We make components for other firms' household appliances, and want a product of our own to fill our lines and tooling. It is a battery-driven robot vacuum cleaner with a UV lamp that shines on the floor. Its owners have hard floors, rugs and pets, and want the floor cleaned while they are out.

It must pass under beds and sofas, cross the strips between rooms, stay off stairs, notice furniture and reach the dirt along skirting boards. Hair and grit are its daily load. The lamp must go out when the robot is lifted. Owners set the clock and starting time on the machine, or use our infrared remote from any side. Emptying needs no tool; clearing hair or changing the battery may need a screwdriver.

It charges on our present dock, which has two sprung contacts 100 mm apart, 37.5 mm in from the robot's front, at 24 V and 1 A.

We have a toolroom, moulding, die casting, presswork, machining, gear cutting, wire forming, painting, plating and board assembly, and the usual suppliers of motors, cells, optics and hardware.

| Item | Target |
|---|---|
| Volume | 30,000 a year |
| Rigid body | 390 mm across at most, in any direction; 120 mm high at most |
| Mass, empty | 3.0 kg at most |
| Electrical rating | 14.4 V, 27 W mean |
| Run time | 1 h |
| Recharge | 5 h at most |
| Speed | 0.2 m/s at least |
| Dust chamber | 1 litre, 0.3 kg |
| Swept path | 200 mm at least, and 5 mm past one side |
| Door strip | 5 mm high |
| Touch noticed at | 5 N at most |
| Safety | IEC 60335-2-2 |
| Works cost | EUR 60 at most, without dock |

## Design

**What the floor asks**

Full of dust, the robot weighs 2.7 + 0.3 = 3.0 kg, or 29 N. With the centre of mass about 45 mm ahead of the drive axle, the front support carries a quarter, 7 N, and each drive wheel 11 N. Carpet at a rolling resistance of 0.15 takes 4.4 N of pull, and the brushes and wiper add to that. A 5 mm strip is the hard case. A wheel of 34 mm radius meets its edge 31 degrees from the vertical, which takes 11 N × 34 mm × 0.52 = 0.19 N m.

**Round, with the roller ahead of the wheels**

A square with a 390 mm diagonal has 276 mm sides and 760 cm² of plan. A 350 mm circle has 960 cm² and no corners to catch, so the body is round.

A roller between the wheels would be neat, but its drive and end bearing take 69 mm beyond the bristles. Between the wheel units there are 212 mm. Even with the body widened to 390 mm, the path would be about 183 mm, short of 200. The roller therefore lies ahead of the wheels and sweeps about 234 mm. This puts the axle 52 mm behind the centre. The price is that the nose swings out in a turn on the spot, so the robot must back off first in tight places.

**Where the litre goes**

The bin fills the rear between the wheels and slides out backward. A fan fixed behind it would block its way, and a bin that ends ahead of the fan holds only 19.5 × 6.9 × 4.8 cm = 0.65 litre. So the fan travels in the bin, and the dirt chamber wraps round both its sides: 221 cm² × 4.84 cm = 1.07 litres. The cost is one pair of electrical contacts, two nickel-plated studs under bronze springs. Taking the bin out parts only one air joint, a foam gasket at the mouth.

A closed 56 mm impeller at 13,000 rpm has a tip speed of 38 m/s. That gives modest suction, so the roller does the lifting and the air carries.

**Wheels that hold, and hang**

A 5,300 rpm motor needs about 76 to 1 for 0.25 m/s on a 68 mm tyre. Three spur pairs would do it, but would let the robot roll on a slope. A 16:38 spur pair and a single-start worm on 32 teeth give 76 to 1 in two steps, and the worm's friction, helped by the shorted motor, holds without a brake. Its efficiency is only about half. The 3 W motor gives 5.4 mN m, so the wheel gets 5.4 × 76 × 0.5 = 0.2 N m against a rated 0.12 N m, which is 3.5 N at each tyre. The 0.5 N m peak covers the strip.

The motor stands upright, ahead of the axle and outboard of the tyre. Lying inward from the wheel case, its 31 mm can would take about 20 mm off each side of the bin.

Each unit trails from a 4 mm pin 45 mm ahead of the axle and drops 12.5 mm. A spring of about 3.6 N, still to be tested, pushes it down. The wheel's load lifts it with 11 × 45 = 495 N mm. Spring, unit weight and rated pull oppose with about 320 N mm, so the unit stays on its upper stop at the rated pull. The axle runs in two bronze bushes, with the hub between them.

**Roller and side brush**

The roller's 7 W motor gives 9 mN m at 7,400 rpm. Through 6.4 to 1 and three meshes that is about 49 mN m, against the 45 needed, at 1,160 rpm. This is a narrow margin on an assumed efficiency, so the torque must be measured before release, and a stronger motor fitted if it falls short. A felt washer and flanged bush keep hair from the idle bearing.

The side brush needs 30 mN m. Its 2 W motor gives 3.5 mN m, and a 36 to 1 worm drive at half efficiency delivers about 60. Its bristles reach 8 mm past the body's side.

**A lamp that goes out by itself**

The lamp stands behind 3 mm of quartz, because ordinary glass and clear plastics stop 254 nm light. Its holder is flame-retardant PC. The supply runs through a microswitch at each wheel, in series. When either wheel hangs, the lamp is dead whatever the controller does. Leaving this to software alone would be cheaper and less safe.

**Feeling furniture and stairs**

The bumper floats on two springs, with a post in a V-shaped window on each side, so that a knock from the side also pushes it back. The light barriers stand at 45 degrees and trip 1.3 mm along their own axis, so a head-on knock takes 1.3 / cos 45° = 1.8 mm of the 3.5 mm travel. The remaining 1.7 mm last 7 ms at full speed, so the bumper notices a touch but doesn't cushion it. Five infrared pairs behind the band are there to slow the robot first.

Four more pairs look down round the front rim. The middle two lie 29 mm ahead of the trailing caster's axle, which leaves 0.12 s to stop. Just after reversing, while the caster still points forward, it is half of that. After reversing, the controller therefore drives the first 60 mm forward at half speed, which restores the 0.12 s. That is more than eight times the caster's trail of 7 mm, enough for it to swing round.

**Power, boards and leads**

One hour at 27 W and 14.4 V takes 1.9 Ah. A 2 Ah pack would last only 0.85 h once it had aged to 80% of its capacity, so the pack is 2.5 Ah. Twelve nickel cells of a size that suits this current would weigh about 0.6 kg and bring the robot to 3.1 kg, over its limit; a pack of four lithium cells weighs 205 g. They lie in a block 37 mm high, with the main board above, which suits the height limit. The dock's 24 V is stepped down on that board and charges at 0.6 A. The charging plates are 39 by 17 mm, so the robot may dock well off centre.

Leads run loose from the board's edge. Only the wheel harnesses cross a hinge, close to its pin, and the obstacle sensors' leads follow the bumper. A cone mirror in a dome 9 mm above the top turns remote signals from all sides down to one receiver.

**Thirty thousand a year on our own lines**

At this volume steel moulds pay, and the large housings are ABS with walls of 2 to 2.8 mm, 0.6 degrees of draft and rounded inside corners. Most mouldings need only two plates. The chassis needs slides for its high walls, and the bin needs them for mouth and grille. Moulded gears pair acetal with nylon in most meshes. The worm wheels are moulded as blanks and hobbed, as slanted teeth don't draw straight from a mould. Axles and stems are headed, worms turned from brass, contacts stamped and seals die-cut.

The cost aim decides the wheel and brush drives: plain brushed motors with our own gears instead of bought gearmotors, and one can size for wheels and side brush. The 75 tapping screws come in three sizes.

**Building and opening it**

Caster, lamp and drop sensors go into the chassis first, then the side drive, wheel units, roller drive, channel cover and bumper. The main board follows, the finished bin slides in from behind, and the top cover is screwed on from below. Battery, roller and wiper go in last, from underneath. The owner screws on the side brush. The owner presses a latch to take the bin out. The roller and the battery door are held by two screws each.

**Against the brief**

- Size: met; 350 mm across and 105 mm high over the dome. The side bristles are soft and not counted.
- Mass: 2.7 kg by estimate, to be weighed.
- Rating: the estimated running currents add up to 1.9 A, and 1.9 A × 14.4 V = 27 W; to be tested.
- Run time: 36 Wh / 27 W = 1.33 h with a new pack, and 28.8 Wh / 27 W = 1.07 h at 80% of its capacity; to be tested. A pack that has aged below 75% will miss the hour, and the owner must then change it.
- Recharge: 2.5 / 0.6 = 4.2 h plus the final taper; to be tested.
- Speed: met, 0.25 m/s.
- Dust chamber: met as volume, 1.07 litres. The mouth's sill is low, and loose grit lies level below it only to about a third of a litre. Whether the bin takes and keeps a full litre weighing 0.3 kg is therefore open; if it spills or chokes in a trial, the mouth needs a higher sill or a flap.
- Swept path: met, 234 mm, and 8 mm past the side.
- Door strip: the lowest rigid point, the caster fork, clears 7 mm. Climbing needs a grip of about 0.6 at the tyres; to be tested.
- Touch: about 3 N by estimate, to be tested.
- Stairs: to be tested. Nothing looks down at the rear, so the robot may reverse only over floor that it has just crossed.
- Lamp and safety: met in the circuit when a wheel hangs, but missed when only the nose is tipped up. Both switches then stay closed, and the drop sensors must put the lamp out through the controller. That is software alone, so the caster must drop a little under a spring when the nose rises, and open a third switch in series with the two. Its travel and spring, and the switch's place above it, have to be worked out. To be tested with the standard.
- UV effect: a spot on the floor passes the 22 mm window in 0.09 s, so we promise no germ count.
- Clock and starting time: an LCD and four keys on top serve them; to be tested.
- Remote: to be tested from all sides.
- Dock and service: met; plates 100 mm apart and 37.5 mm from the front, and a screwdriver at most.
- Volume: the processes suit 30,000 a year.
- Cost: not costed; parts, mould shares and assembly must be priced against the EUR 60 before release. Brushed motors, own gears, two-plate moulds and few screw sizes serve it.

The model that follows doesn't yet have the sprung caster and the third lamp switch. They must be in and tested before we release it, and the slow start after reversing must be tested by then too.

design.py (build123d, millimetres) builds the pieces and their assembly, and ends with product, the parts list, where each made piece names the folder of its shop programs. Its other words: bodies: what moves as one, the first standing still; joins: how the copies of a body hold; joints: a tree, each at 0 in the pose drawn; after: joints that move first; lifted: off the floor for this move; stops: copies that meet at the end of a range; couples: gears, screws, belts and cables; rolls: how it runs on the floor; springs: their two ends; cables: drawn only; order: each copy with the way it comes from, and how far; show: about six seconds of the product at work; comes_out: pulls right out; along: threaded on before the wire is fixed; bends: pressed aside as the other moves; limbs: a latch, tab or flap that bends as part of its piece; yearly: how many are made in a year; spec: the ratings, loads, sizes and flows of such a product; turn: leaves its place by turning; drives: what moves each axis; tools: tool points with their payload. Part 1 of 4:

FILE: design.py
"""It drives toward -y; its left is +x."""

import math

from build123d import *


# Body
RADIUS, HEIGHT = 175, 105
UNDER, SEAM, TOP = 22, 78, 96  # underside, joint between chassis and cover, top
WALL, THIN, BOARD = 2.5, 2, 1.6
FLOOR = UNDER + WALL
DRAFT, LEAD_IN, SEAT = 0.6, 0.3, 2.8  # a seat is the straight length of a cored bore
COVE, THIN_COVE, SMALL_COVE, SHUT_OFF = 1.2, 1, 0.6, 3  # radii of inside corners at walls, thin walls and bosses; the lean of edges where a mould's halves meet
BACKLASH = 0.16  # of a pair of gears, in modules
SIDES = (1, -1)  # left, right
SHOULDER_Y = -31  # the bumper's half ends here
COVER_WALL, COVER_NOSE_R, CROWN_R = 2.8, 164, 146
RIB_X, RIB_Y, RIB_PITCH, RIB_SIZE = 120, -10, 36, (1.6, 8)  # under the top cover
COVER_POSTS = [(78, -130), (-78, -130), (162, -26), (122, 105), (-122, 105)]
COVER_POST_D, COVER_POST_TOP = 11.4, 76
COVER_SOCKET_D, COVER_HOLE_D = 6.8, 3.4  # room for the two mouldings to shrink 0.45 apart; the hole is ISO 273 medium
CREASE_X, CREASE_END, CREASE_W, CREASE_DEPTH = 50, -72, 6, 0.7  # two creases run out beside the display
LABEL_AT, LABEL_SIZE, LABEL_SINK = (79, 23.5), (44, 37), 0.3  # a recess on each side, ahead of the bin's pan
HEEL = [(144, -12), (175, -12), (175, 33), (138, 33), (138, 16), (134, 8), (136, 0)]  # the ramp ahead of each wheel

# Tapping screws: (boss, pilot, clearance hole)
LARGE, SMALL = (6, 2.3, 3.2), (5, 1.75, 2.5)

# Bumper
BUMPER_TRAVEL, BUMPER_WALL = 3.5, 2.2  # it floats this far toward the centre, from any side
NOSE_R, NOSE_TOP = RADIUS - BUMPER_WALL - BUMPER_TRAVEL, 39  # the low wall behind the bumper
BUMPER_Z, BUMPER_END, BUMPER_LIP_R = (23, 88), SHOULDER_Y - BUMPER_TRAVEL - 0.5, 160
LIP_TOP, LIP_RIB_ANGLES = BUMPER_Z[1] + 0.8, (-72, -13, 13, 72)  # the top cover's ribs hold the lip down
BAND_Z, BAND_WALL = (48, 65), 1.8
GUIDE_AT, GUIDE_D, GUIDE_TOP, GUIDE_FLANK = (96, -126), 6, 46, 50  # a post in a V on each side
TAB_W, TAB_T, NOSE_FIN, END_FIN_X = 18, 3, (12, -162), 159.5  # they slide on the low wall
SPRING_X, SPRING_Y, SPRING_Z, SPRING_D, SPRING_WIRE = 19, (-166, -148), 42.3, 5.5, 0.45
BARRIER_Z, BARRIER_TURN, BARRIER_SIZE, BARRIER_EAR, BARRIER_TRIP = 56, 45, (6, 14, 5), (7, 13), 1.3  # (width, height, gap), (width, reach)
EYE_ANGLES, EYE_R, EYE_SIZE, EYE_Z, EYE_SOCKET_Y = (-52, -26, 0, 26, 52), 164, (18, 12.5), 57, -3  # obstacle sensors

# Drive wheels; x and y in a wheel unit count from the wheel's centre, x outward
WHEEL_X, WHEEL_Y, WHEEL_D, WHEEL_W, RIM_D, TREAD_BARS = 125, 52, 68, 18, 58, 32
WHEEL_Z = WHEEL_D / 2
WELL, CASE = (10.3, 36), (13.3, 38.5)  # half sizes of the wheel's room and of its case
BULGE_R, BULGE_END, STUB_R, STUB_END = 20.3, 28, 18, -19
WORM_MODULE, WORM_PITCH_D, WORM_LENGTH, WORM_WHEEL_TEETH, WORM_WHEEL_W = 1, 9, 12, 32, 6
WORM_RUN_OUT = 0.1  # a worm's chamfers and the neck that it is cut from lie this far under its root
WORM_AT = (19.5, -(WORM_PITCH_D + WORM_MODULE * WORM_WHEEL_TEETH) / 2)
MODULE, WHEEL_PINION_TEETH, WHEEL_GEAR_TEETH, SPUR_W, PINION_W, MOTOR_SWING = 0.8, 16, 38, 4.5, 5, 20
MOTOR_OFFSET = MODULE * (WHEEL_PINION_TEETH + WHEEL_GEAR_TEETH) / 2
DECK_Z, LID_Z, SPUR_Z, SUMP_Z = 35.5, 46.6, 40.4, -7.2
LOBE_R, LID_EARS = (18.5, 14.5), [(14, 14.5), (14, -14.5)]
CASE_SCREWS = [(-15.7, -26), (-15.7, 26), (31, -24)]
PIVOT, PIVOT_PIN, PIVOT_LUG, ARM_DROP = (-45, -4), (4, 24), 8, 16  # each unit trails from a pin at this (y, z), and swings down so many degrees
SADDLE_X, PIVOT_SCREWS, PIVOT_CAP_Z = (5, 8.5), [(-5.5, -53.5), (5.5, -53.5)], -2
PIN_STOP, PIVOT_PILOT_SINK = (0.5, 4, 1), 0.8  # a rib before each end of the pin: (gap, length, height over its axis); the cap's pilots end this deep in the floor
LIFT_SWITCH, LIFT_PEGS, LIFT_AT = (12.8, 6.5, 5.8), (2, 6.5), (-44.1, 8)  # Omron D2F with a hinge lever: size, (hole, spacing), the holes' (y, z)
WHEEL_SPRING_X, WHEEL_SPRING_Y, WHEEL_SPRING_Z, WHEEL_SPRING_WIRE, HOOK = -7, (-22, 34), 41, 0.55, (3, 1.3, 1.8)  # a hook's post, barb and barb height
AXLE_D, AXLE_END_D, AXLE_X, PIN_D, PIN_LENGTH = 6, 5, (-16, 15, 24.5), 3, 20
RUN, PLAY, PRESS = 0.07, 0.2, 0.05  # a shaft in its bush; a moulded bore on its pin; a press fit: a knurl adds about 0.15, and smooth pins and bushes are shut in
JOURNAL_D, COLLAR_D, GEAR_SEAT_D, GEAR_SEAT_Z = PIN_D - RUN, 4.5, 2.5, 38.7  # the worm shaft
MOTOR_370, MOTOR_385 = (24.4, 30.8, 6.4, 2, 17), (27.7, 37.8, 10, 2.3, 16)  # can, length, pilot, shaft, hole spacing

# Caster
CASTER_Y, CASTER_WELL_D, CASTER_D, CASTER_W, CASTER_TRAIL = -130, 55, 22, 12, 7
FORK_TOP, CASTER_ROOF, CASTER_BOSS_TOP, STEM_D, STEM_Z = 28, 34, 48, 5, (25, 51)

# Roller, hood and wiper
ROLLER_Y, ROLLER_Z, ROLLER_R, TUBE_D, TUBE_HALF = -31, 21, 22, 16, 119.5  # free, the bristles reach 1 past the floor
BRISTLE_LEAD, TUFT_PITCH = 160, 5
FLOOR_PRESS = 0.25  # bristles and wiper are drawn this far into the floor that bends them
TROUGH_X, TROUGH_Y, HOOD_Z = 128, (-53.3, -8.6), (34, 46, 71)
HOOD_FRONT_SCREWS = [(57, -60.5), (-57, -60.5)]  # its rear ears lie on the pivot caps, under their inner screws
MOUTH_X, MOUTH_Z = 70, (42, 64)
ARCH_R, BLOCK_X, BLOCK_SCREWS = 6.5, (-155, -147, -138.2), [(-146, ROLLER_Y - 10), (-146, ROLLER_Y + 10)]
INSERT_D, INSERT_LENGTH = 4, 5  # brass inserts M3 for the block's screws, which the user takes out to clean the roller
HEX_AF, HEX_END, PIN_SEAT, FELT_D, FELT_T = 8, 136, 5, 11, 2
WIPER_Y, WIPER_W, WIPER_T, WIPER_TIP, WIPER_RIB_X, BAR_SOLE = TROUGH_Y[1], 10.4, 1.5, -FLOOR_PRESS, 42, 11
WIPER_SCREWS = [(56 * k, -2.7) for k in range(-2, 3)]
GEARCASE_X, GEAR_PLANES, GEAR_PIN_X, STEP_DISH, OUTPUT_BUSH, OUTPUT_SPIGOT = (130.5, 145.5), (134.8, 139.8), (131.8, 147.8), 2, (12, 15, 5), 9  # its inside
ROLLER_TEETH, FINE_MODULE = {"pinion": 12, "wheel": 34, "step": 12, "idler": 48, "output": 27}, 0.6  # the last three are fine
TRAIN_ANGLES = (90, 73, 176.5)  # output to idler, idler to step gear, step gear to motor
GEARCASE_RADII = (10.8, 17.7, 14.6)  # round the output, where it clears the floor by 10, the step gear and the motor
GEARCASE_EARS, GEARCASE_FEET, GEARCASE_FOOT_Z = [(-50.3, 36.5), (-13.6, 37), (-36.5, 78.5)], [(152, -41.5), (152, -20.5)], 32

# Side brush
BRUSH_AT, BRUSH_SOCKET_D, BRUSH_ROOF, BRUSH_ARM_Z, SQUARE = (-113, -102), 26, 27, 18.5, 5.6
BRUSH_R, BRUSH_TIP, BRUSH_TURN = 70, (5, 1), 40  # the tufts press on the floor, and reach 8 past the robot's side
SIDE_KNURL = (2.1, 3)  # over the ridges, length; the worm's bore is 0.05 smaller
SIDE_MODULE, SIDE_PITCH_D, SIDE_WORM_LENGTH, SIDE_TEETH, SIDE_GEAR_W = 0.6, 6, 10, 36, 3.6
SIDE_OFFSET, SIDE_Z, SIDE_FACE, SIDE_SHAFT_D = (SIDE_PITCH_D + SIDE_MODULE * SIDE_TEETH) / 2, 38, 14.5, 8.1
SIDE_EARS, STRAP_X, STRAP_SPAN, STRAP_PAD, STRAP_GAP = [(15, -8.5), (-15, 9.5)], -84, 17.5, (14, 11, 2, 1), 1.5
SIDE_MOTOR_Y, SIDE_MOTOR_TAIL = BRUSH_AT[1] + SIDE_OFFSET, BRUSH_AT[0] + SIDE_FACE + MOTOR_370[1]

# Underside fittings
PLATE_AT, PLATE_SIZE, PLATE_T, PLATE_SINK, PLATE_TAB = (50, -137.5), (39, 17), 0.46, 0.3, (-2.5, 6)
DROP_ANGLES, DROP_CENTRE, DROP_R, DROP_SIZE, DROP_WEB = (-60.7, -16.4, 16.4, 60.7), (0, 4), 162.5, (15, 7), 1.8
DROP_Z, DROP_SCREWS, DROP_PITCH, DROP_LEAD = 33, [(12.5, 1), (-12.5, 1)], 8.6, (0, 7.5)
DOOR_X, DOOR_Y, DOOR_SCREWS, SKID_X, SKID_SIZE = 50, (-99, -58), [(44, -95), (-44, -95)], 25, (13, 14, 7)
TONGUE_X, TONGUE = 45.5, (7, 2, 1)  # the door hooks in at its rear edge: width, reach, thickness
PACK, PACK_AT, PACK_ROOF, PACK_BAY_X, PACK_PAD = (72, 37, 37), (2, -77.25), 63.8, 39, (56, 28, 4, 3)
LEAD_WELL, LEAD_NOTCH, PACK_PLUG, PACK_PLUG_Z = (-49, -37, -87, -68), (13, 59.5), (8, 14, 21), 34.2  # for the pack's lead and its plug
WINDOW_AT, WINDOW_SIZE = (103.5, -76), (37, 22)
QUARTZ, QUARTZ_Z = (WINDOW_SIZE[0] + 4, WINDOW_SIZE[1] + 4, 3), FLOOR - 1.2
LAMP_Z, LAMP_ROOF, LAMP_BASE, LAMP_SCREWS, LAMP_MOUNT_X = 31.5, 38, (12, 7), [(-36.5, -10), (12.5, -19)], (-30.5, -22.5)
INVERTER_AT, INVERTER_EARS, INVERTER_Z = (55.5, -90), [(0, 21), (0, -21)], 31
SPEAKER_AT, SPEAKER_D = (-108, -66.5), 20
PANEL_AT, SWITCH_Z, JACK_Z = (-163.5, -16), 50, 69

# Bin and fan
BIN_X, BIN_FRONT, BIN_R, BIN_TOP, PAN_X, PAN_Y = 99.5, -0.6, 174.6, 75.5, 94, 45
BIN_LEAD, LID_LEAD = (2.5, 12, 8), (0.9, 8)  # the nose's tapers: (depth, length at the sides, length below) and (depth, length)
LID_END, LID_TONGUE, LID_GRIP = 150, (62, 22, 3), 4  # the lid's tongues (x, width, reach) go under the fan cover
SNAP_X, SNAP_W, SNAP_T, SNAP_Z, SNAP_BARB, SNAP_RIB = 82, 6, 1.3, 66, 0.5, 0.8  # two arms catch under ribs on the bin's front
CHANNEL_SCREWS, CHANNEL_FOOT_Z = [(x, y) for x in (107.5, -107.5) for y in (3, 104)], 33
FAN_Y, IMPELLER_D, IMPELLER_Z, BLADES, EYE_D = 127, 56, (26, 40), 7, 27
FAN_ROOM_X, FAN_WALL_Y, FAN_DECK_Z, FAN_MOTOR_Z, FAN_MOUNT_R = 44, (86, 89), 44, 53, 19
FILTER_Y, FILTER_SEAL_T, PORT_X, PORT_Z, GRIP_X = (72.6, 82.6), 5, 36, (48, 63), 12
DECK_SCREWS, FAN_COVER_SCREWS, FAN_POST_TOP = [(x, y) for x in (37, -37) for y in (95, 157)], [(36, 125), (-36, 125)], 71.5
GRILLE_Z, GRILLE_PITCH, GRILLE_SLOT, GRILLE_FRAME = 30.5, (26, 4), (24, 2.2), (83, 21.5, 1, 0.5)  # a groove runs round the grille
LATCH_X, LATCH_Y, LATCH_Z, LATCH_TRAVEL, LATCH_SPRING_Y = 11.5, (160.3, 171.3), 58, 4, 165.5
STUD_X, STUD_D, STUD_LENGTH, STUD_HEAD, STUD_DISH, CONTACT_Y, CONTACT_Z = 22, 4, 7, (8, 1.2), (13, 0.6), 113, 85
CONTACT_T, CONTACT_W, CONTACT_TAIL, CONTACT_RADIUS, CONTACT_BENDS, CONTACT_RUNS = 0.3, 8, 6, 1.2, (25, 60), (10, 17.5, 8)

# Boards and controls
MAIN_X, MAIN_Y, MAIN_CORNER, MAIN_Z = 85, (-138, -57), 25, 68
MAIN_SCREWS = [(50, -133.5), (-50, -133.5), (44.5, -63), (-44.5, -63)]
MAIN_POST_D, MAIN_RESTS = 7.6, [(66, -67.5), (-66, -67.5)]
XH, PH, ZH = (2.5, 4.9, 5.75, 7, 9.8), (2, 3.9, 4.5, 6, 8), (1.5, 3, 3.5, 4.5, 6)  # JST sockets: pitch, length beyond the pins, width, height, height with the plug
VH, VH_HOLE = (3.96, 3.9, 13.4, 8.5, 17.5), 1.7  # a JST socket that lies on its side: pitch, length beyond the pins, reach, height, reach with the plug
SOCKET_PITCH, SOCKET_H = XH[0], XH[4]
LAMP_SOCKETS, SPEAKER_SOCKET = ("J9", "J19", "J20"), "J16"  # the lamp and both lift switches lie in series, in any order
SMALL_SERIES = {**dict.fromkeys(LAMP_SOCKETS, PH), SPEAKER_SOCKET: ZH}  # all others are XH
POWER_SOCKETS = {"J1": (3, -71.6, -85.5, -90), "J2": (4, -71.6, -68.5, -90)}  # battery; main switch and charging jack
SOCKETS = {  # reference: (ways, x, y, angle)
    "J3": (2, 19, -133.5, 0),  # charging plates
    "J4": (6, 73, -61.5, 0),  # left wheel motor and encoder
    "J5": (6, -58.5, -61.5, 0),  # right wheel motor and encoder
    "J6": (2, 56.5, -61.5, 0),  # roller motor
    "J7": (2, -64, -94, 90),  # side brush motor
    "J8": (2, 80.5, -73, 90),  # fan
    "J9": (2, 80.5, -87, 90),  # lamp inverter
    "J10": (3, 36, -133.5, 0),  # left front drop sensor
    "J11": (3, -36, -133.5, 0),  # right front drop sensor
    "J12": (6, 80.5, -103.5, 90),  # left side: light barrier and drop sensor
    "J13": (6, -80.5, -103.5, 90),  # right side
    "J14": (9, 0, -133.5, 0),  # the three middle obstacle sensors
    "J15": (9, 66, -92, 90),  # display
    "J16": (2, -56, -86, 90),  # speaker
    "J17": (3, 69, -122.5, 45),  # left obstacle sensor
    "J18": (3, -69, -122.5, -45),  # right obstacle sensor
    "J19": (2, 35, -61.5, 0),  # left lift switch
    "J20": (2, -35, -61.5, 0),  # right lift switch
}
DISPLAY_X, DISPLAY_Y, DISPLAY_Z = 40, (-127, -23), 85.5
DISPLAY_SCREWS = [(35, -28), (-35, -28), (30, -118), (-30, -118)]
DISPLAY_SOCKET = (9, -34, -92, 90)
LENS_Y, LENS_D, DOME_Y, DOME_D, DOME_WALL = -74, 60, -118, 18, 1.5
MIRROR_D, MIRROR_ANGLE, MIRROR_STEM = 11, 53, (3, 2.4)  # the cone in the dome, and its half angle
KEY_R, KEY_ANGLES, KEY_SIZE, KEY_SWITCH_H, KEY_GAP, KEY_TRAVEL = 42, (-39, -13, 13, 39), (15, 7), 5, 0.25, 0.55  # tactile switches 6x6x5, which click after 0.25
KEY_SOLE, KEY_TOP, KEY_ARM, KEY_BAR_X, KEY_BAR_Y = 91.7, TOP + 1, (3, 1.2), 30, (-19, -13)


# Places that follow from the sizes

def polar(radius, angle, about=(0, 0)):
    return about[0] + radius * math.cos(math.radians(angle)), about[1] + radius * math.sin(math.radians(angle))


def shifted(points, by, side=1):
    """The points moved by an offset, and mirrored to the right for side -1."""
    return [(side * (x + by[0]), y + by[1]) for x, y in points]


def on_both_sides(points, by=(0, 0)):
    return [point for side in SIDES for point in shifted(points, by, side)]


def carried(place, points):
    return [tuple((place * Pos(*point)).position)[:2] for point in points]


def meshing(line, phase, teeth, mate_teeth):
    """The angle of the gear that lies along line from a gear at phase, and meshes with it."""
    return line + 180 - 180 / mate_teeth + (line - phase) * teeth / mate_teeth


def lean_over(height, lean=DRAFT):
    return height * math.tan(math.radians(lean))


ACROSS = Plane.YZ.location  # z along +x, x along +y
LOBES = Pos(*WORM_AT) * Rot(0, 0, MOTOR_SWING - 90)  # x runs from the worm to the motor
OUTPUT_AT = (ROLLER_Y, ROLLER_Z)
IDLER_AT = polar(FINE_MODULE * (ROLLER_TEETH["output"] + ROLLER_TEETH["idler"]) / 2, TRAIN_ANGLES[0], OUTPUT_AT)
STEP_AT = polar(FINE_MODULE * (ROLLER_TEETH["idler"] + ROLLER_TEETH["step"]) / 2, TRAIN_ANGLES[1], IDLER_AT)
ROLLER_MOTOR_AT = polar(MODULE * (ROLLER_TEETH["wheel"] + ROLLER_TEETH["pinion"]) / 2, TRAIN_ANGLES[2], STEP_AT)
ROLLER_MOTOR_SCREWS = [polar(MOTOR_385[4] / 2, TRAIN_ANGLES[2] + turn, ROLLER_MOTOR_AT) for turn in (90, -90)]
DROPS = [Pos(*DROP_CENTRE) * Rot(0, 0, angle) * Pos(0, -DROP_R) for angle in DROP_ANGLES]
EYES = [Rot(0, 0, angle) * Pos(0, -EYE_R) for angle in EYE_ANGLES]
KEYS = [Pos(0, LENS_Y) * Rot(0, 0, angle) * Pos(0, KEY_R) for angle in KEY_ANGLES]
KEY_CENTRES = [polar(KEY_R, 90 + angle, (0, LENS_Y)) for angle in KEY_ANGLES]
STRAP_SCREWS = [(STRAP_X, SIDE_MOTOR_Y + side * STRAP_SPAN) for side in SIDES]
FAN_MOUNTS = [polar(FAN_MOUNT_R, angle, (0, FAN_Y)) for angle in (90, 210, 330)]
GUIDES = on_both_sides([GUIDE_AT])
BARRIERS = [Pos(*guide) * Rot(0, 0, side * BARRIER_TURN) for guide, side in zip(GUIDES, SIDES)]  # the beam is over the guide post, and y runs inward
BARRIER_SEAT = BARRIER_Z - BARRIER_SIZE[1] / 2
BARRIER_SCREWS = [point for barrier in BARRIERS for point in carried(barrier, [(0, BARRIER_EAR[1])])]
WHEEL_AT = (WHEEL_X, WHEEL_Y)
HOOD_SCREWS = HOOD_FRONT_SCREWS + on_both_sides(PIVOT_SCREWS[:1], WHEEL_AT)
LEAD_Y = (LEAD_WELL[2] + LEAD_WELL[3]) / 2
CONTACT_SCREWS = on_both_sides([(STUD_X, CONTACT_Y)])
STUD_Y = polar(CONTACT_RUNS[1], CONTACT_BENDS[0])[0] + polar(2 * CONTACT_RADIUS + CONTACT_T, CONTACT_BENDS[0])[1] + CONTACT_Y - CONTACT_TAIL + CONTACT_RUNS[0]  # under the contact's knee
STUDS = on_both_sides([(STUD_X, STUD_Y)])
PAN_FLOOR, DOOR_SEAT, LID_TOP, BAR_TOP = UNDER + WALL, UNDER + THIN, BIN_TOP + THIN, UNDER - WIPER_T + 0.2


# Sketches

def disc(diameter, *places):
    with BuildSketch() as sketch:
        with Locations(*(places or [(0, 0)])):
            Circle(diameter / 2)
    return sketch.sketch


def oblong(width, length, *places, corner=0):
    with BuildSketch() as sketch:
        with Locations(*(places or [(0, 0)])):
            RectangleRounded(width, length, corner) if corner else Rectangle(width, length)
    return sketch.sketch


def plan(x0, x1, y0, y1, corner=0):
    return oblong(abs(x1 - x0), abs(y1 - y0), ((x0 + x1) / 2, (y0 + y1) / 2), corner=corner)


def slot(width, start, end):
    with BuildSketch() as sketch:
        SlotCenterPoint(((start[0] + end[0]) / 2, (start[1] + end[1]) / 2), end, width)
    return sketch.sketch


def outline(*corners):
    """A polygon; a third number rounds that corner."""
    points = [corner[:2] for corner in corners]
    turn = sum(a[0] * b[1] - a[1] * b[0] for a, b in zip(points, points[1:] + points[:1]))
    with BuildSketch() as sketch:
        Polygon(*(points if turn > 0 else points[::-1]), align=None)
        for x, y, radius in (corner for corner in corners if len(corner) > 2):
            fillet(sketch.vertices().sort_by_distance((x, y, 0))[0], radius)
    return sketch.sketch


def blended(sketch, radius=COVE):
    """The sketch with its inside corners rounded."""
    grown = [face.outer_wire().offset_2d(radius) for face in sketch.faces()]
    return Sketch([Face(wire.offset_2d(-radius)) for wire in grown])


def hexagon(across_flats):
    with BuildSketch() as sketch:
        RegularPolygon(across_flats / 2, 6, major_radius=False)
    return sketch.sketch


def belt(*circles):
    """The outline that a band takes round circles (centre, radius), listed anticlockwise."""
    pairs = list(zip(circles, circles[1:] + circles[:1]))
    normals = [math.degrees(math.atan2(b[1] - a[1], b[0] - a[0]) - math.acos((ra - rb) / math.dist(a, b))) for (a, ra), (b, rb) in pairs]
    with BuildSketch() as sketch:
        with BuildLine():
            for ((a, ra), (b, rb)), before, after in zip(pairs, normals[-1:] + normals, normals):
                ThreePointArc(polar(ra, before, a), polar(ra, before + (after - before) % 360 / 2, a), polar(ra, after, a))
                Line(polar(ra, after, a), polar(rb, after, b))
        make_face()
    return sketch.sketch


def curved_wall(points, thickness, about=(0, 0)):
    """A wall of arcs through an odd number of (radius, angle) points; thickness is (radial, angular)."""
    near = [polar(r, a, about) for r, a in points]
    far = [polar(r + thickness[0], a + thickness[1] / r, about) for r, a in points]
    with BuildSketch() as sketch:
        with BuildLine():
            for edge in (near, far):
                for k in range(0, len(points) - 1, 2):
                    ThreePointArc(*edge[k:k + 3])
            Line(near[0], far[0])
            Line(near[-1], far[-1])
        make_face()
    return sketch.sketch


def teeth(module, count):
    """Involute teeth at 20 degrees, one of them on +x."""
    pitch = module * count / 2
    base, root, tip = pitch * math.cos(math.radians(20)), pitch - 1.25 * module, pitch + module
    involute = lambda r: math.tan(math.acos(base / r)) - math.acos(base / r)
    half = lambda r: math.degrees((math.pi - BACKLASH) / 2 / count + involute(pitch) - involute(r))
    foot = max(base, root + 0.2 * module)
    flank = (foot, (foot + tip) / 2, tip)
    with BuildLine() as tooth:
        ThreePointArc(*(polar(r, -half(r)) for r in flank))
        Line(polar(tip, -half(tip)), polar(tip, half(tip)))
        ThreePointArc(*(polar(r, half(r)) for r in flank))
        Polyline(polar(foot, half(foot)), polar(root, half(foot)), polar(root, 360 / count - half(foot)), polar(foot, 360 / count - half(foot)))
    return Face(Wire([edge.rotate(Axis.Z, 360 * k / count) for k in range(count) for edge in tooth.edges()]))


# Features

def prism(sketch, start, end, along="z", lean=DRAFT):
    """The sketch extruded from start to end on that axis, narrowing by the draft. It is drawn in (x, y), (y, z) or (x, z)."""
    plane = {"z": Plane.XY.offset(start), "x": Plane.YZ.offset(start), "y": Plane.XZ.offset(-start)}[along]
    way = Vector(*(math.copysign(along == axis, end - start) for axis in "xyz"))
    solids = [Solid.extrude(face, way * abs(end - start)) for face in (plane * sketch).faces()]
    if lean:
        solids = [s.draft([f for f in s.faces() if abs(f.normal_at().dot(way)) < 0.5], Plane(plane.origin, z_dir=way), lean) for s in solids]
    return Part(solids)


def pad(sketch, start, end, along="z", lean=DRAFT, mode=Mode.ADD):
    add(prism(sketch, start, end, along, lean), mode=mode)


def pocket(sketch, start, end, along="z", lean=DRAFT):
    pad(sketch, start, end, along, lean, Mode.SUBTRACT)


def straight(sketch, start, end, along="z"):
    """A pad without draft: a thin plate, a seat, gear teeth, or a bought part."""
    pad(sketch, start, end, along, 0)


def hole(sketch, start, end, along="z"):
    pocket(sketch, start, end, along, 0)


def corners(shape, inside=True):
    """The sharp edges of a solid: its inside corners, or its outside ones."""
    sides = {}
    for face in shape.faces():
        for edge in face.edges():
            sides.setdefault(edge, []).append((face.normal_at(edge @ 0.5), edge % 0.5))
    turns = {edge: pair[0][0].cross(pair[-1][0]).dot(pair[0][1]) for edge, pair in sides.items()}
    return ShapeList(edge for edge, turn in turns.items() if (-turn if inside else turn) > 0.1)


def level(place, along="z"):
    """Picks the edges that lie at that place on the axis."""
    return lambda edge: all(abs(getattr(edge @ share, along.upper()) - place) < 0.01 for share in (0, 0.5, 1))


def rounded(room, mouth, radius=COVE, along="z"):
    """A room that is open at that place on the axis, with all its other corners rounded."""
    return Part([solid.fillet(radius, corners(solid, inside=False).filter_by(level(mouth, along), reverse=True)) for solid in room.solids()])


def hollow(sketch, start, end, radius=COVE, along="z"):
    """A pocket with round corners."""
    add(rounded(prism(sketch, start, end, along), start, radius, along), mode=Mode.SUBTRACT)


def rooted(feature, foot, radius=COVE):
    """The feature as it stands on a floor at the height foot, with a cove at its root and in its other inside corners."""
    floor = prism(disc(3 * RADIUS), foot, foot - 2 * WALL, lean=0)
    standing = (floor + feature).solid()
    return standing.fillet(radius, corners(standing)) - floor


def stand(sketch, foot, top, radius=COVE):
    """A pad along z with a cove at its root."""
    add(rooted(prism(sketch, foot, top), foot, radius))


def twisted(face, start, end, lead):
    """The face extruded along z on a right-hand helix; halfway it stands as drawn."""
    turn = 360 * (end - start) / lead
    return Solid.extrude_linear_with_rotation(Pos(0, 0, start) * Rot(0, 0, -turn / 2) * face, (0, 0, start), (0, 0, end - start), turn)


def turned(section, axis=Axis.Z):
    """The section revolved: drawn in (radius, z) about z, or in (x, radius) about x."""
    return Part([Solid.revolve(face, 360, axis) for face in (Plane.XZ * section).faces()])


def bore(diameter, mouth, end, seat=None, through=True, place=Location()):
    """A cored hole along z with a lead-in at each open end. With a seat, only that much at its end is straight, and the rest drafted."""
    way, radius = math.copysign(1, end - mouth), diameter / 2
    wide = radius + (lean_over(abs(end - mouth) - seat) if seat else 0)
    drafted = [(radius, end - way * seat)] if seat else []
    far = [(radius, end - way * LEAD_IN), (radius + LEAD_IN, end)] if through else [(radius, end)]
    add(place * turned(outline((0, mouth), (wide + LEAD_IN, mouth), (wide, mouth + way * LEAD_IN), *drafted, *far, (0, end))), mode=Mode.SUBTRACT)


def bosses(screw, places, foot, top, coved=False):
    """Screw bosses that stand on a wall at foot, cored down to it."""
    roots = disc(screw[0] + 2 * lean_over(abs(top - foot)), *places)
    if coved:
        stand(roots, foot, top, SMALL_COVE)
    else:
        pad(roots, foot, top)
    pocket(disc(screw[1], *places), top, foot)


def folded(thickness, radius, runs, bends, start=(0, 0), heading=0):
    """The edge of a bent strip: straight runs with bends between them, positive to the left; the strip lies left of the line."""
    near, far, point = [], [], start
    for run, bend in zip(runs, (*bends, 0)):
        end = polar(run, heading, point)
        near.append((point, end))
        far.append(tuple(polar(thickness, heading + 90, p) for p in (point, end)))
        point = end
        if bend:
            reach = radius + thickness if bend > 0 else -radius
            centre = polar(reach, heading + 90, end)
            near.append(tuple(polar(reach, heading - 90 + bend * k / 2, centre) for k in range(3)))
            far.append(tuple(polar(reach - thickness, heading - 90 + bend * k / 2, centre) for k in range(3)))
            point, heading = near[-1][-1], heading + bend
    with BuildSketch() as sketch:
        with BuildLine():
            for points in (*near, *far, (near[0][0], far[0][0]), (near[-1][-1], far[-1][-1])):
                Line(*points) if len(points) == 2 else ThreePointArc(*points)
        make_face()
    return sketch.sketch


# Body

def tub(radius, top, inset=0):
    """The section of a drafted tub with a rounded bottom edge."""
    return outline((0, UNDER + inset), (radius - inset - lean_over(top - UNDER - inset), UNDER + inset, 4 - inset), (radius - inset, top), (0, top))


def nose(inset=0):
    return turned(tub(NOSE_R, NOSE_TOP, inset))


def ahead_of(y):
    return plan(-200, 200, -200, y)


def bumper_room():
    return prism(ahead_of(SHOULDER_Y + lean_over(SEAM - NOSE_TOP)), SEAM, NOSE_TOP)


def shoulder_room():
    return prism(ahead_of(SHOULDER_Y + lean_over(NOSE_TOP - UNDER)), UNDER, NOSE_TOP)


def bay_room():
    return rounded(prism(plan(-BIN_X - 0.4, BIN_X + 0.4, -8, 230), SEAM, FLOOR), SEAM)


def panel_notch(bottom=33.8):
    return prism(plan(-230, PANEL_AT[0] - 6, PANEL_AT[1] - 9, PANEL_AT[1] + 9), SEAM, bottom)


def tongue_pockets():
    width, reach, thickness = TONGUE
    return prism(oblong(width + 0.8, reach + 0.9, *on_both_sides([(TONGUE_X, DOOR_Y[1] + reach / 2 - 0.15)])), DOOR_SEAT + WALL, DOOR_SEAT - thickness, lean=0)


def lead_notch():
    return prism(oblong(6, LEAD_NOTCH[0] + 0.5, (LEAD_WELL[0] - 1.5, LEAD_Y)), PACK_ROOF + THIN, LEAD_NOTCH[1], lean=SHUT_OFF)


def plate_slots():
    return oblong(1.5, PLATE_TAB[1] + 0.6, *on_both_sides([(side * (PLATE_SIZE[0] / 2 + 0.45), PLATE_TAB[0]) for side in SIDES], PLATE_AT))


def gearcase_opening():
    return plan(GEARCASE_X[0] - 0.2, GEARCASE_X[1] + THIN + 0.3, ROLLER_Y - 13.9, ROLLER_Y + 13)


def wheel_openings():
    """The units swing down through them."""
    x, y = CASE_SCREWS[2]
    opening = plan(STUB_END - 1, CASE[0] + 0.5, -CASE[1] - 2.2, CASE[1] + 2.5, 1) + plan(0, BULGE_END + 0.7, -31.7, 23.5, 2) + slot(7, (x - 4, y - 1), (x, y - 1))
    left = prism(Pos(*WHEEL_AT) * opening, FLOOR, UNDER - WALL)
    return [left, left.mirror(Plane.YZ)]


def arch(radius, x0, x1):
    """A tunnel over the roller's axis, open downward."""
    section = disc(2 * radius, OUTPUT_AT) + outline((ROLLER_Y - radius, ROLLER_Z), (ROLLER_Y + radius, ROLLER_Z), (ROLLER_Y, ROLLER_Z - 2 * radius))
    return prism(section, x0 - 1, x1 + 1, "x", 0) & prism(plan(x0, x1, ROLLER_Y - 20, ROLLER_Y + 20), UNDER, UNDER + 20)


def heel(side, inset=0):
    with BuildSketch() as shape:
        add(outline(*shifted(HEEL, (0, 0), side)) & disc(2 * 169))
        if inset:
            offset(amount=-inset, kind=Kind.INTERSECTION)
    front, back = HEEL[0][1], HEEL[2][1]
    wedge = outline((front - 1, UNDER - WALL + inset), (front + 12, UNDER - WALL + inset), (back - 1, UNDER + inset), (back - 1, FLOOR + inset), (front - 1, FLOOR + inset))
    return prism(shape.sketch, UNDER + inset + 0.5, UNDER - 4) & prism(wedge, -200, 200, "x", 0)


def pivot_bore():
    return disc(PIVOT_PIN[0] + PLAY / 2, PIVOT)


def make_chassis():
    with BuildPart() as chassis:
        # Tub: a high wall behind the shoulders, a low one behind the bumper
        add(turned(tub(RADIUS, SEAM)))
        add(bumper_room(), mode=Mode.SUBTRACT)
        add(shoulder_room(), mode=Mode.SUBTRACT)
        add(nose() & prism(ahead_of(SHOULDER_Y + 1), UNDER, SEAM, lean=0))
        add(nose(WALL) & prism(ahead_of(0), UNDER, SEAM, lean=0), mode=Mode.SUBTRACT)
        add(turned(tub(RADIUS, SEAM, WALL)) - prism(ahead_of(SHOULDER_Y + 2.3), UNDER, NOSE_TOP), mode=Mode.SUBTRACT)
        for side in SIDES:
            add(heel(side))
            add(heel(side, WALL), mode=Mode.SUBTRACT)

        # Bin bay: two walls, and ledges for the bin to slide on
        pad(oblong(6, 150, *on_both_sides([(BIN_X - 0.2, 69.5)])) & disc(2 * (RADIUS - 1.5)), FLOOR, SEAM)
        add(bay_room(), mode=Mode.SUBTRACT)
        fillet(corners(chassis.part).filter_by(lambda edge: abs(edge.center().X) < BIN_X + 5 and edge.center().Y > 0), SMALL_COVE)
        hole(plan(-PAN_X - 0.4, PAN_X + 0.4, PAN_Y - 0.4, 200, 4), UNDER, FLOOR)
        bosses(LARGE, CHANNEL_SCREWS, FLOOR, CHANNEL_FOOT_Z, coved=True)

        # Roller trough, with a tunnel for the idle end and an opening for the gear case
        stand(plan(-TROUGH_X - 2.3, TROUGH_X + 2.3, TROUGH_Y[0] - 2.3, TROUGH_Y[1] + 2.8, 3), FLOOR, HOOD_Z[0])
        add(arch(ARCH_R + 2.2, BLOCK_X[0] - 1.2, -TROUGH_X - 1))
        pad(disc(INSERT_D + 4.4, *BLOCK_SCREWS), FLOOR, FLOOR + 6.5)
        pad(Sketch() + [slot(SMALL[0], (x, y), (x, y - 2.5)) for x, y in WIPER_SCREWS], FLOOR, FLOOR + 6)
        pad(oblong(2.4, 3, *on_both_sides([(BIN_X + 1.7, TROUGH_Y[1] + 3.2)])), FLOOR, HOOD_Z[0])
        bosses(LARGE, HOOD_FRONT_SCREWS, FLOOR, HOOD_Z[0], coved=True)
        bosses(LARGE, GEARCASE_FEET, FLOOR - 0.5, GEARCASE_FOOT_Z)
        pocket(plan(-TROUGH_X, TROUGH_X, *TROUGH_Y, 1), UNDER, HOOD_Z[0])
        add([arch(ARCH_R, BLOCK_X[0] + 1, -TROUGH_X + 1), arch(ARCH_R, TROUGH_X - 1, GEARCASE_X[0] + 1)], mode=Mode.SUBTRACT)
        hole(gearcase_opening(), UNDER, FLOOR + COVE)
        pocket(disc(INSERT_D, *BLOCK_SCREWS), UNDER, UNDER + INSERT_LENGTH + 1.5, lean=0.5)
        pocket(disc(SMALL[1], *WIPER_SCREWS), UNDER, FLOOR + 4.5)

        # Wheel openings, saddles for the pivot pins and bosses for their caps
        add(wheel_openings(), mode=Mode.SUBTRACT)
        cheeks = on_both_sides(on_both_sides([(sum(SADDLE_X) / 2, PIVOT[0])]), WHEEL_AT)
        pad(oblong(SADDLE_X[1] - SADDLE_X[0], PIVOT_LUG, *cheeks), FLOOR, WHEEL_Z + PIVOT[1])
        for side in SIDES:
            hole(Pos(WHEEL_Y, WHEEL_Z) * pivot_bore(), side * WHEEL_X - SADDLE_X[1] - 1, side * WHEEL_X + SADDLE_X[1] + 1, "x")
        pad(oblong(3.6, 2.6, *on_both_sides([(WHEEL_X + PIVOT_SCREWS[0][0], TROUGH_Y[1] + 3.4)])), FLOOR, WHEEL_Z + PIVOT_CAP_Z)
        bosses(LARGE, on_both_sides(PIVOT_SCREWS, WHEEL_AT), FLOOR - PIVOT_PILOT_SINK, WHEEL_Z + PIVOT_CAP_Z)

        # Ribs keep each pivot pin from creeping out: one runs from a boss, the other stands in the heel
        (gap, length, over), (boss_x, boss_y), thick = PIN_STOP, CHANNEL_SCREWS[0], RIB_SIZE[0]
        reach, y, top = PIVOT_PIN[1] / 2 + gap, WHEEL_Y + PIVOT[0], WHEEL_Z + PIVOT[1] + over
        for side in SIDES:
            boss, end = (side * boss_x, boss_y), side * (WHEEL_X + reach + length)
            pad(slot(thick, boss, (side * (WHEEL_X - reach - thick / 2), y)) - disc(LARGE[0] - 1, boss), FLOOR, top)
            pad(plan(side * (WHEEL_X + reach), end, y - thick / 2, y + thick / 2), UNDER, top)
            pad(plan(side * (WHEEL_X + reach - THIN), end, y - thick / 2, y + thick / 2), UNDER, FLOOR)

        # Label recesses
        hole(oblong(*LABEL_SIZE, *on_both_sides([LABEL_AT]), corner=3), UNDER, UNDER + LABEL_SINK)

        # Caster well, with the seats of the bumper's springs
        caster = (0, CASTER_Y)
        stand(disc(CASTER_WELL_D + 4.6, caster), FLOOR, CASTER_ROOF + WALL)
        stand(disc(STEM_D + 5.4, caster), CASTER_ROOF + WALL, CASTER_BOSS_TOP)
        for x in (SPRING_X, -SPRING_X):
            seat = SPRING_Y[1] - lean_over(SPRING_Z - FLOOR)
            pad(plan(x - 5.1, x + 5.1, seat - 2.5, seat + 2.3) - plan(x - 2.9, x + 2.9, seat - 3, seat), FLOOR, SPRING_Z + 4)
            pad(plan(x - 1, x + 1, seat - 2.4, seat + 1), CASTER_ROOF, SPRING_Z - SPRING_D / 2 - 0.1)
        hollow(disc(CASTER_WELL_D, caster), UNDER, CASTER_ROOF)
        hole(disc(STEM_D + 0.2, caster), CASTER_ROOF, CASTER_BOSS_TOP)
        hole(oblong(10, 5, *(Pos(*polar(CASTER_WELL_D / 2, a, caster)) * Rot(0, 0, a) for a in (45, 135))), UNDER, UNDER + 1.3)

        # Battery bay, with a well for the lead and two ledges for the door's tongues
        stand(plan(-DOOR_X - WALL, DOOR_X + WALL, DOOR_Y[0] - WALL, DOOR_Y[1] + WALL, 3), FLOOR, DOOR_SEAT + WALL)
        well_walls = plan(LEAD_WELL[0] - 2.2, LEAD_WELL[1], LEAD_WELL[2] - 2.2, LEAD_WELL[3] + 2.2, 3)
        bay_walls = plan(-PACK_BAY_X - 2.2, PACK_BAY_X + 2.2, DOOR_Y[0] + 0.3, DOOR_Y[1] + 2.2, 3) + well_walls + disc(MAIN_POST_D, *MAIN_SCREWS[2:])
        add(rooted(prism(blended(bay_walls, THIN_COVE), FLOOR, PACK_ROOF + THIN), DOOR_SEAT + WALL, SMALL_COVE))
        pad(plan(-PACK_BAY_X - 1, PACK_BAY_X + 1, DOOR_Y[1] + 1, TROUGH_Y[0] - 1), FLOOR, HOOD_Z[0])
        pad(Sketch() + [slot(LARGE[0] + 0.4, (x, y), (x - math.copysign(1.7, x), y)) for x, y in DOOR_SCREWS], FLOOR, FLOOR + 9.5)
        hole(plan(-DOOR_X, DOOR_X, *DOOR_Y, 2), UNDER, DOOR_SEAT)
        hollow(plan(-PACK_BAY_X, PACK_BAY_X, DOOR_Y[0] + WALL, DOOR_Y[1]), DOOR_SEAT, PACK_ROOF, THIN_COVE)
        pocket(plan(*LEAD_WELL, 1), DOOR_SEAT, PACK_ROOF + THIN)
        add(lead_notch(), mode=Mode.SUBTRACT)
        pad(oblong(6, 1.8, *shifted([(-PACK[0] / 2 - 3.1, side * 11.5) for side in SIDES], PACK_AT)), PACK_ROOF, PACK_ROOF - 20)
        pocket(disc(LARGE[1], *DOOR_SCREWS), DOOR_SEAT, FLOOR + 8)
        add(tongue_pockets(), mode=Mode.SUBTRACT)

        # Main board posts, cored from under the charging plates and the door, and two rests
        stand(disc(MAIN_POST_D, *MAIN_SCREWS[:2]), FLOOR, MAIN_Z, SMALL_COVE)
        pad(disc(MAIN_POST_D - 1, *MAIN_SCREWS[2:]), PACK_ROOF + THIN, MAIN_Z)  # the rear ones rise from the battery bay's walls
        pocket(disc(4, *MAIN_SCREWS), UNDER, MAIN_Z - 12)
        pocket(disc(LARGE[1], *MAIN_SCREWS), MAIN_Z, MAIN_Z - 10)
        stand(oblong(2.5, 6, *MAIN_RESTS), FLOOR, MAIN_Z, SMALL_COVE)

        # Charging plates: a recess and two slots each
        hole(oblong(PLATE_SIZE[0] + 0.4, PLATE_SIZE[1] + 0.4, *on_both_sides([PLATE_AT])), UNDER, UNDER + PLATE_SINK)
        hole(plate_slots(), UNDER, FLOOR + COVE)

        # Drop sensors: a black web parts each diode's window from its receiver's, up to the board
        hole(oblong(*DROP_SIZE, *DROPS, corner=2.5) - oblong(DROP_WEB, DROP_SIZE[1] + 1, *DROPS), UNDER, FLOOR)
        pad(oblong(DROP_WEB, DROP_SIZE[1] + 1, *DROPS), FLOOR, DROP_Z)
        bosses(SMALL, [p for drop in DROPS for p in carried(drop, DROP_SCREWS)], FLOOR, DROP_Z, coved=True)

        # Side brush socket, motor saddles and speaker seat
        stand(Pos(*BRUSH_AT) * (disc(BRUSH_SOCKET_D + 4.5) + [slot(SMALL[0], (x, y), (x / 2, y / 2)) for x, y in SIDE_EARS]), FLOOR, BRUSH_ROOF + WALL)
        hollow(disc(BRUSH_SOCKET_D, BRUSH_AT), UNDER, BRUSH_ROOF)
        hole(disc(12.2, BRUSH_AT), BRUSH_ROOF, BRUSH_ROOF + WALL)
        bosses(SMALL, shifted(SIDE_EARS, BRUSH_AT), FLOOR, SIDE_Z - THIN)
        stand(oblong(THIN, 28, *((STRAP_X + side * 7, SIDE_MOTOR_Y) for side in SIDES)), FLOOR, SIDE_Z - 3, SMALL_COVE)
        hole(disc(MOTOR_370[0], (SIDE_MOTOR_Y, SIDE_Z)), STRAP_X - 9, STRAP_X + 9, "x")
        stand(oblong(THIN, 10, (SIDE_MOTOR_TAIL + THIN / 2, SIDE_MOTOR_Y)), FLOOR, SIDE_Z - 5, SMALL_COVE)
        bosses(LARGE, STRAP_SCREWS, FLOOR, SIDE_Z, coved=True)
        straight(disc(SPEAKER_D + 3.2, SPEAKER_AT), FLOOR, FLOOR + 2.5)
        hole(disc(SPEAKER_D + 0.2, SPEAKER_AT), FLOOR, FLOOR + 2.5)
        hole(disc(2, SPEAKER_AT, *(polar(4.5, 90 * k, SPEAKER_AT) for k in range(4))), UNDER, FLOOR)

        # Lamp window and inverter
        hole(oblong(*WINDOW_SIZE, WINDOW_AT, corner=1), UNDER, FLOOR)
        hole(oblong(WINDOW_SIZE[0] + 6, WINDOW_SIZE[1] + 6, WINDOW_AT, corner=1), QUARTZ_Z, FLOOR)
        bosses(SMALL, shifted(LAMP_SCREWS, WINDOW_AT), FLOOR, LAMP_ROOF, coved=True)
        bosses(SMALL, shifted(INVERTER_EARS, INVERTER_AT), FLOOR, INVERTER_Z, coved=True)

        # Bumper guide posts, and light barrier bosses with two cheeks for the ear
        bosses((GUIDE_D - 2 * lean_over(GUIDE_TOP - NOSE_TOP), LARGE[1]), GUIDES, FLOOR, GUIDE_TOP, coved=True)
        for barrier in BARRIERS:
            ear = (0, BARRIER_EAR[1])
            stand(barrier * (oblong(BARRIER_EAR[0] + 3.6, THIN, ear) + disc(SMALL[0] + 0.4, ear)), FLOOR, BARRIER_SEAT + 1.5, SMALL_COVE)
            hole(barrier * oblong(BARRIER_EAR[0] + PLAY, 8, ear), BARRIER_SEAT, BARRIER_Z)
        pocket(disc(SMALL[1], *BARRIER_SCREWS), BARRIER_SEAT, BARRIER_SEAT - 7)

        # Cover posts, each with a socket for the cover's boss
        pad(disc(COVER_POST_D, COVER_POSTS[2]), FLOOR, COVER_POST_TOP + 1.5)  # this one is joined to the shoulder's wall
        stand(disc(COVER_POST_D, *COVER_POSTS[:2], *COVER_POSTS[3:]), FLOOR, COVER_POST_TOP + 1.5, SMALL_COVE)
        for x, y in COVER_POSTS[3:]:  # a tie runs from each rear post into the wall
            tie = disc(COVER_POST_D - 0.3, (math.hypot(x, y), 0)) + plan(RADIUS - 12, RADIUS - 2, -1.1, 1.1) + plan(RADIUS - 2.95, RADIUS - 1.7, -3, 3)
            pad(Rot(0, 0, math.degrees(math.atan2(y, x))) * blended(tie, THIN_COVE), FLOOR - 1, COVER_POST_TOP - 12)
        pocket(disc(COVER_POST_D - 2 * THIN, *COVER_POSTS), UNDER, COVER_POST_TOP - WALL)
        hole(disc(COVER_SOCKET_D, *COVER_POSTS), COVER_POST_TOP, SEAM)
        hole(disc(COVER_HOLE_D, *COVER_POSTS), COVER_POST_TOP - WALL, COVER_POST_TOP)

        # Grooves for the switch panel
        x, y = PANEL_AT
        tie = plan(-RADIUS + 2, x - 2, y + 11.1, y + 13.7) + plan(-RADIUS + 1.4, -RADIUS + 3, y + 9.5, y + 15.3)
        add(prism(blended(oblong(7.6, 5.2, (x, y + 11.1), (x, y - 11.1)) + tie, SMALL_COVE), UNDER, SEAM - 1) & turned(tub(RADIUS, SEAM)))
        pocket(oblong(3, 21.2, PANEL_AT, corner=COVE), SEAM, FLOOR)
        add(panel_notch() - prism(disc(2 * (RADIUS - 5)), UNDER, SEAM, lean=0), mode=Mode.SUBTRACT)
    return chassis.part


def crown(inset=0):
    """The top cover's section."""
    return outline((0, SEAM), (RADIUS - inset, SEAM), (RADIUS - 0.2 - inset, 89.5 - 0.8 * inset, 5 - inset), (CROWN_R - 0.1 * inset, TOP - inset, 60 - inset), (0, TOP - inset))


def crease(side):
    """A round groove that is deepest at the crown's edge, and runs out on the flat top."""
    radius, deepest = CREASE_W ** 2 / 8 / CREASE_DEPTH + CREASE_DEPTH / 2, -math.sqrt(CROWN_R ** 2 - CREASE_X ** 2)
    slope = math.degrees(math.atan(CREASE_DEPTH / (CREASE_END - deepest)))
    return Pos(side * CREASE_X, CREASE_END, TOP + radius) * Rot(slope, 0, 0) * prism(disc(2 * radius), 5, -RADIUS, "y", 0)


def lip_room():
    """Cut from the cover's front, for the bumper's lip."""
    return prism(ahead_of(SHOULDER_Y + lean_over(TOP - SEAM, SHUT_OFF)) - disc(2 * COVER_NOSE_R), TOP, SEAM, lean=SHUT_OFF)


def make_top_cover():
    ceiling = TOP - COVER_WALL
    with BuildPart() as cover:
        add(turned(crown()))
        add(turned(crown(COVER_WALL)), mode=Mode.SUBTRACT)
        add(lip_room(), mode=Mode.SUBTRACT)
        for post in COVER_POSTS:
            roof = ceiling - max(math.hypot(*post) - CROWN_R, 0) * (TOP - 89.5) / (RADIUS - CROWN_R)
            pad(disc(LARGE[0] + 0.5, post), roof + 1.1, COVER_POST_TOP)
            pocket(disc(LARGE[1], post), COVER_POST_TOP, roof - 0.3)
        bosses(SMALL, DISPLAY_SCREWS, ceiling, DISPLAY_Z + BOARD)
        bosses(SMALL, CONTACT_SCREWS, ceiling, CONTACT_Z)
        pad(oblong(CONTACT_W - 1, 1.4, *shifted(CONTACT_SCREWS, (0, 3.2))), ceiling, CONTACT_Z)
        for angle in LIP_RIB_ANGLES:  # each rib lies over the bumper's lip, and stops it
            rib = lambda reach: Rot(0, 0, angle) * plan(-RIB_SIZE[0] / 2, RIB_SIZE[0] / 2, -reach, -CROWN_R - 2)
            add(prism(rib(COVER_NOSE_R - 1), ceiling, LIP_TOP + PLAY) & turned(crown(1)))
            pad(rib(BUMPER_LIP_R - BUMPER_TRAVEL), LIP_TOP + PLAY, LIP_TOP - BUMPER_WALL - 0.5)
        across = oblong(2 * RIB_X, RIB_SIZE[0], *((0, RIB_Y + k * RIB_PITCH) for k in range(5)))
        along = oblong(RIB_SIZE[0], RADIUS, *((k * RIB_PITCH, RIB_Y + RADIUS / 2) for k in range(-3, 4)))
        pad((across + along) & disc(2 * CROWN_R - 8), ceiling, ceiling - RIB_SIZE[1])
        hole(disc(LENS_D - 4, (0, LENS_Y)) + disc(DOME_D + 0.2, (0, DOME_Y)) + oblong(KEY_SIZE[0] + 0.6, KEY_SIZE[1] + 0.6, *KEYS, corner=3), ceiling, TOP)
        hole(disc(LENS_D + 0.2, (0, LENS_Y)), TOP - 1.2, TOP)
        add([crease(side) for side in SIDES], mode=Mode.SUBTRACT)
    return cover.part


def make_display_lens():
    with BuildPart() as lens:
        straight(disc(LENS_D), 0, 1.2)
        straight(disc(LENS_D - 4.4), 0, -1)
    return lens.part


def make_infrared_dome():
    rise, radius, wall = HEIGHT - TOP + COVER_WALL, DOME_D / 2, DOME_WALL
    with BuildPart() as dome:
        add(turned(outline((0, -wall), (radius + 2.5, -wall), (radius + 2.5, 0), (radius, 0), (radius - 0.2, rise, 7), (0, rise))))
        add(turned(outline((0, -wall), (radius - wall, -wall), (radius - wall - 0.2, rise - wall, 7 - wall), (0, rise - wall))), mode=Mode.SUBTRACT)
    return dome.part

def make_cone_mirror():
    """It hangs in the dome, and turns level beams from all round down on to the receiver."""
    radius, (stem_d, stem), rim = MIRROR_D / 2, MIRROR_STEM, 0.6
    tip = -stem - rim - radius / math.tan(math.radians(MIRROR_ANGLE))
    with BuildPart() as cone:
        add(turned(outline((0, tip), (radius, -stem - rim), (radius, -stem), (radius - 1.2, -stem), (stem_d / 2 + 0.3, -stem - 1.6), (stem_d / 2, 0), (0, 0))))
    return cone.part


def make_keypad():
    """Four keys, each on a springy arm from one bar."""
    width, thickness = KEY_ARM
    with BuildPart() as keypad:
        pad(plan(-KEY_BAR_X, KEY_BAR_X, *KEY_BAR_Y, 1), KEY_SOLE, TOP - COVER_WALL)
        straight(Sketch() + [plan(x - width / 2, x + width / 2, y, KEY_BAR_Y[0] + 1) for x, y in KEY_CENTRES], KEY_SOLE, KEY_SOLE + thickness)
        pad(oblong(*KEY_SIZE, *KEYS, corner=2.7), KEY_SOLE, KEY_TOP)
        pocket(oblong(KEY_SIZE[0] - 2 * thickness, KEY_SIZE[1] - 2 * thickness, *KEYS, corner=1.5), KEY_SOLE, KEY_TOP - thickness)
        pad(disc(2, *KEYS), KEY_TOP - thickness, DISPLAY_Z + BOARD + KEY_SWITCH_H + KEY_GAP)
    return keypad.part


WING_HOOK_AT, WING_HOOK_Z = (WHEEL_X + WHEEL_SPRING_X, WHEEL_Y + WHEEL_SPRING_Y[1]), WHEEL_Z + DECK_Z + THIN + 0.5


def wing_windows():
    """The mould reaches through them to the hooks' barbs."""
    post, barb, barb_h = HOOK
    return prism(oblong(post + 0.6, barb + 1, *on_both_sides([(0, post + barb / 2)], WING_HOOK_AT)), SEAM + WALL, WING_HOOK_Z + barb_h, lean=SHUT_OFF)


def make_channel_cover():
    half, front, back, top = BIN_X + 2.5, -5, 106, SEAM + WALL
    (hook_x, hook_y), (post, barb, barb_h) = WING_HOOK_AT, HOOK
    cell = (2 * half - 4) / 4, (back - front - 4) / 2
    middles = [((i - 1.5) * cell[0], (front + back) / 2 + (j - 0.5) * cell[1]) for i in range(4) for j in range(2)]
    slant, rib = math.degrees(math.atan2(cell[1], cell[0])), 0.6 * WALL
    with BuildPart() as cover:
        wings = Sketch() + [plan(side * (half - 4), side * (hook_x + 5), hook_y - 0.05, hook_y + 13, 2) for side in SIDES]
        pad(plan(-half, half, front, back, 2) + wings + oblong(18, 12, *((x - math.copysign(3, x), y) for x, y in CHANNEL_SCREWS), corner=5), SEAM, top)

        # Under each wing: the rib on which the robot's weight holds the wheel unit, and the hook for its spring
        pad(oblong(THIN, 17, *on_both_sides([(WHEEL_X - CASE[0] + 0.8, hook_y + 8.5)])), SEAM, WHEEL_Z + DECK_Z + THIN)
        pad(oblong(post, post, *on_both_sides([(hook_x, hook_y + post / 2)])), SEAM, WING_HOOK_Z)
        straight(oblong(post - 0.4, barb + 1, *on_both_sides([(hook_x, hook_y + post + (barb - 1) / 2)])), WING_HOOK_Z, WING_HOOK_Z + barb_h)
        add(wing_windows(), mode=Mode.SUBTRACT)

        grid = oblong(cell[0] + rib, cell[1] + rib, *middles) - oblong(cell[0] - rib, cell[1] - rib, *middles)
        straight(grid + oblong(math.hypot(*cell) - 1, rib, *(Pos(*m) * Rot(0, 0, side * slant) for m in middles for side in SIDES)), top, top + WALL)
        pad(disc(10.6, *CHANNEL_SCREWS), SEAM, CHANNEL_FOOT_Z)
        pocket(disc(7.3, *CHANNEL_SCREWS), top, CHANNEL_FOOT_Z + THIN)
        hole(disc(LARGE[2], *CHANNEL_SCREWS), CHANNEL_FOOT_Z, CHANNEL_FOOT_Z + THIN)
    return cover.part


def make_switch_panel():
    x, y = PANEL_AT
    top = SEAM - 0.2
    with BuildPart() as panel:
        pad(plan(y - 8.3, y + 8.3, 34, top, 1.5), x, -RADIUS, "x")
        pocket(plan(y - 6.9, y + 6.9, 35.5, top - 1.5, 1), -RADIUS, x, "x")
        hole(disc(2 * RADIUS + 20) - disc(2 * RADIUS - 1), FLOOR, SEAM)
        straight(plan(y - 9, y + 9, FLOOR, top), x - 0.8, x + 0.8, "x")
        pad(oblong(2.8, 21, PANEL_AT, corner=COVE - 0.1) - oblong(3, 15, PANEL_AT), top, FLOOR)
        hole(oblong(8.7, 13.5, (y, SWITCH_Z)) + disc(8.2, (y, JACK_Z)), x - 2, x + 2, "x")
    return panel.part


def make_battery_door():
    skids = on_both_sides([(SKID_X, DOOR_Y[0] + 2 + SKID_SIZE[1] / 2)])
    with BuildPart() as door:
        straight(plan(-DOOR_X + 0.3, DOOR_X - 0.3, DOOR_Y[0] + 0.3, DOOR_Y[1] - 0.3, 2), UNDER, DOOR_SEAT)
        pad(oblong(*SKID_SIZE[:2], *skids, corner=2.5), UNDER, UNDER - SKID_SIZE[2], lean=5)
        pocket(oblong(SKID_SIZE[0] - 3.4, SKID_SIZE[1] - 3.4, *skids, corner=1), DOOR_SEAT, UNDER - SKID_SIZE[2] + THIN, lean=5)
        hole(disc(LARGE[2], *DOOR_SCREWS), UNDER, DOOR_SEAT)
        straight(oblong(TONGUE[0], 2 * TONGUE[1], *on_both_sides([(TONGUE_X, DOOR_Y[1])])), DOOR_SEAT - TONGUE[2], DOOR_SEAT)
    return door.part


def make_battery_pad():
    with BuildPart() as foam:
        straight(oblong(*PACK_PAD[:2], corner=PACK_PAD[3]), 0, PACK_PAD[2])
    return foam.part


PLATE_RADIUS, PLATE_FOLD = 0.4, 4
PLATE_RISE = WALL - PLATE_SINK - 2 * PLATE_RADIUS  # the tab's straight run through the floor


def charging_plate(runs, bends):
    with BuildPart() as plate:
        straight(oblong(*PLATE_SIZE, corner=0.5), 0, PLATE_T)
        tab = prism(folded(PLATE_T, PLATE_RADIUS, (1, *runs), bends, (PLATE_SIZE[0] / 2 - 1, 0)), PLATE_TAB[0] - PLATE_TAB[1] / 2, PLATE_TAB[0] + PLATE_TAB[1] / 2, "y", 0)
        add([tab, tab.mirror(Plane.YZ)])
    return plate.part


def make_charging_plate():
    return charging_plate((PLATE_RISE, PLATE_FOLD), (90, 90))


# Bumper

def bumper_section():
    (low, high), (band_low, band_high), inside = BUMPER_Z, BAND_Z, RADIUS - BUMPER_WALL
    seat = RADIUS - BAND_WALL
    return outline((inside, low), (RADIUS, low + 0.12, 1.3), (RADIUS, band_low), (seat, band_low + 0.25), (seat, band_high - 0.25), (RADIUS, band_high),
                   (RADIUS, high - 0.2, 3), (BUMPER_LIP_R, LIP_TOP), (BUMPER_LIP_R, LIP_TOP - BUMPER_WALL), (inside, high - BUMPER_WALL - 0.05, 0.8),
                   (inside, band_high + 2.2), (seat - THIN, band_high + 0.5), (seat - THIN, band_low - 0.5), (inside, band_low - 2.2))


def guide_windows(rim=0):
    """The springs seat each post in the point of a V. A knock from the side runs the bumper up one flank, and so backward too."""
    across, radius = BUMPER_TRAVEL, GUIDE_D / 2 + rim
    knee, front = -across / math.tan(math.radians(GUIDE_FLANK)), -BUMPER_TRAVEL - 1 - 10 * rim
    window = belt(*((centre, radius) for centre in ((0, 0), (-across, knee), (-across, front), (across, front), (across, knee))))
    return Sketch() + [Pos(*guide) * window for guide in GUIDES]


def fin(x0, x1, low, high, end):
    """A level fin that runs from the bumper's wall back to y = end."""
    return prism(plan(x0, x1, low, high), -math.sqrt(RADIUS ** 2 - min(abs(x0), abs(x1), abs(x0 + x1)) ** 2), end, "y")
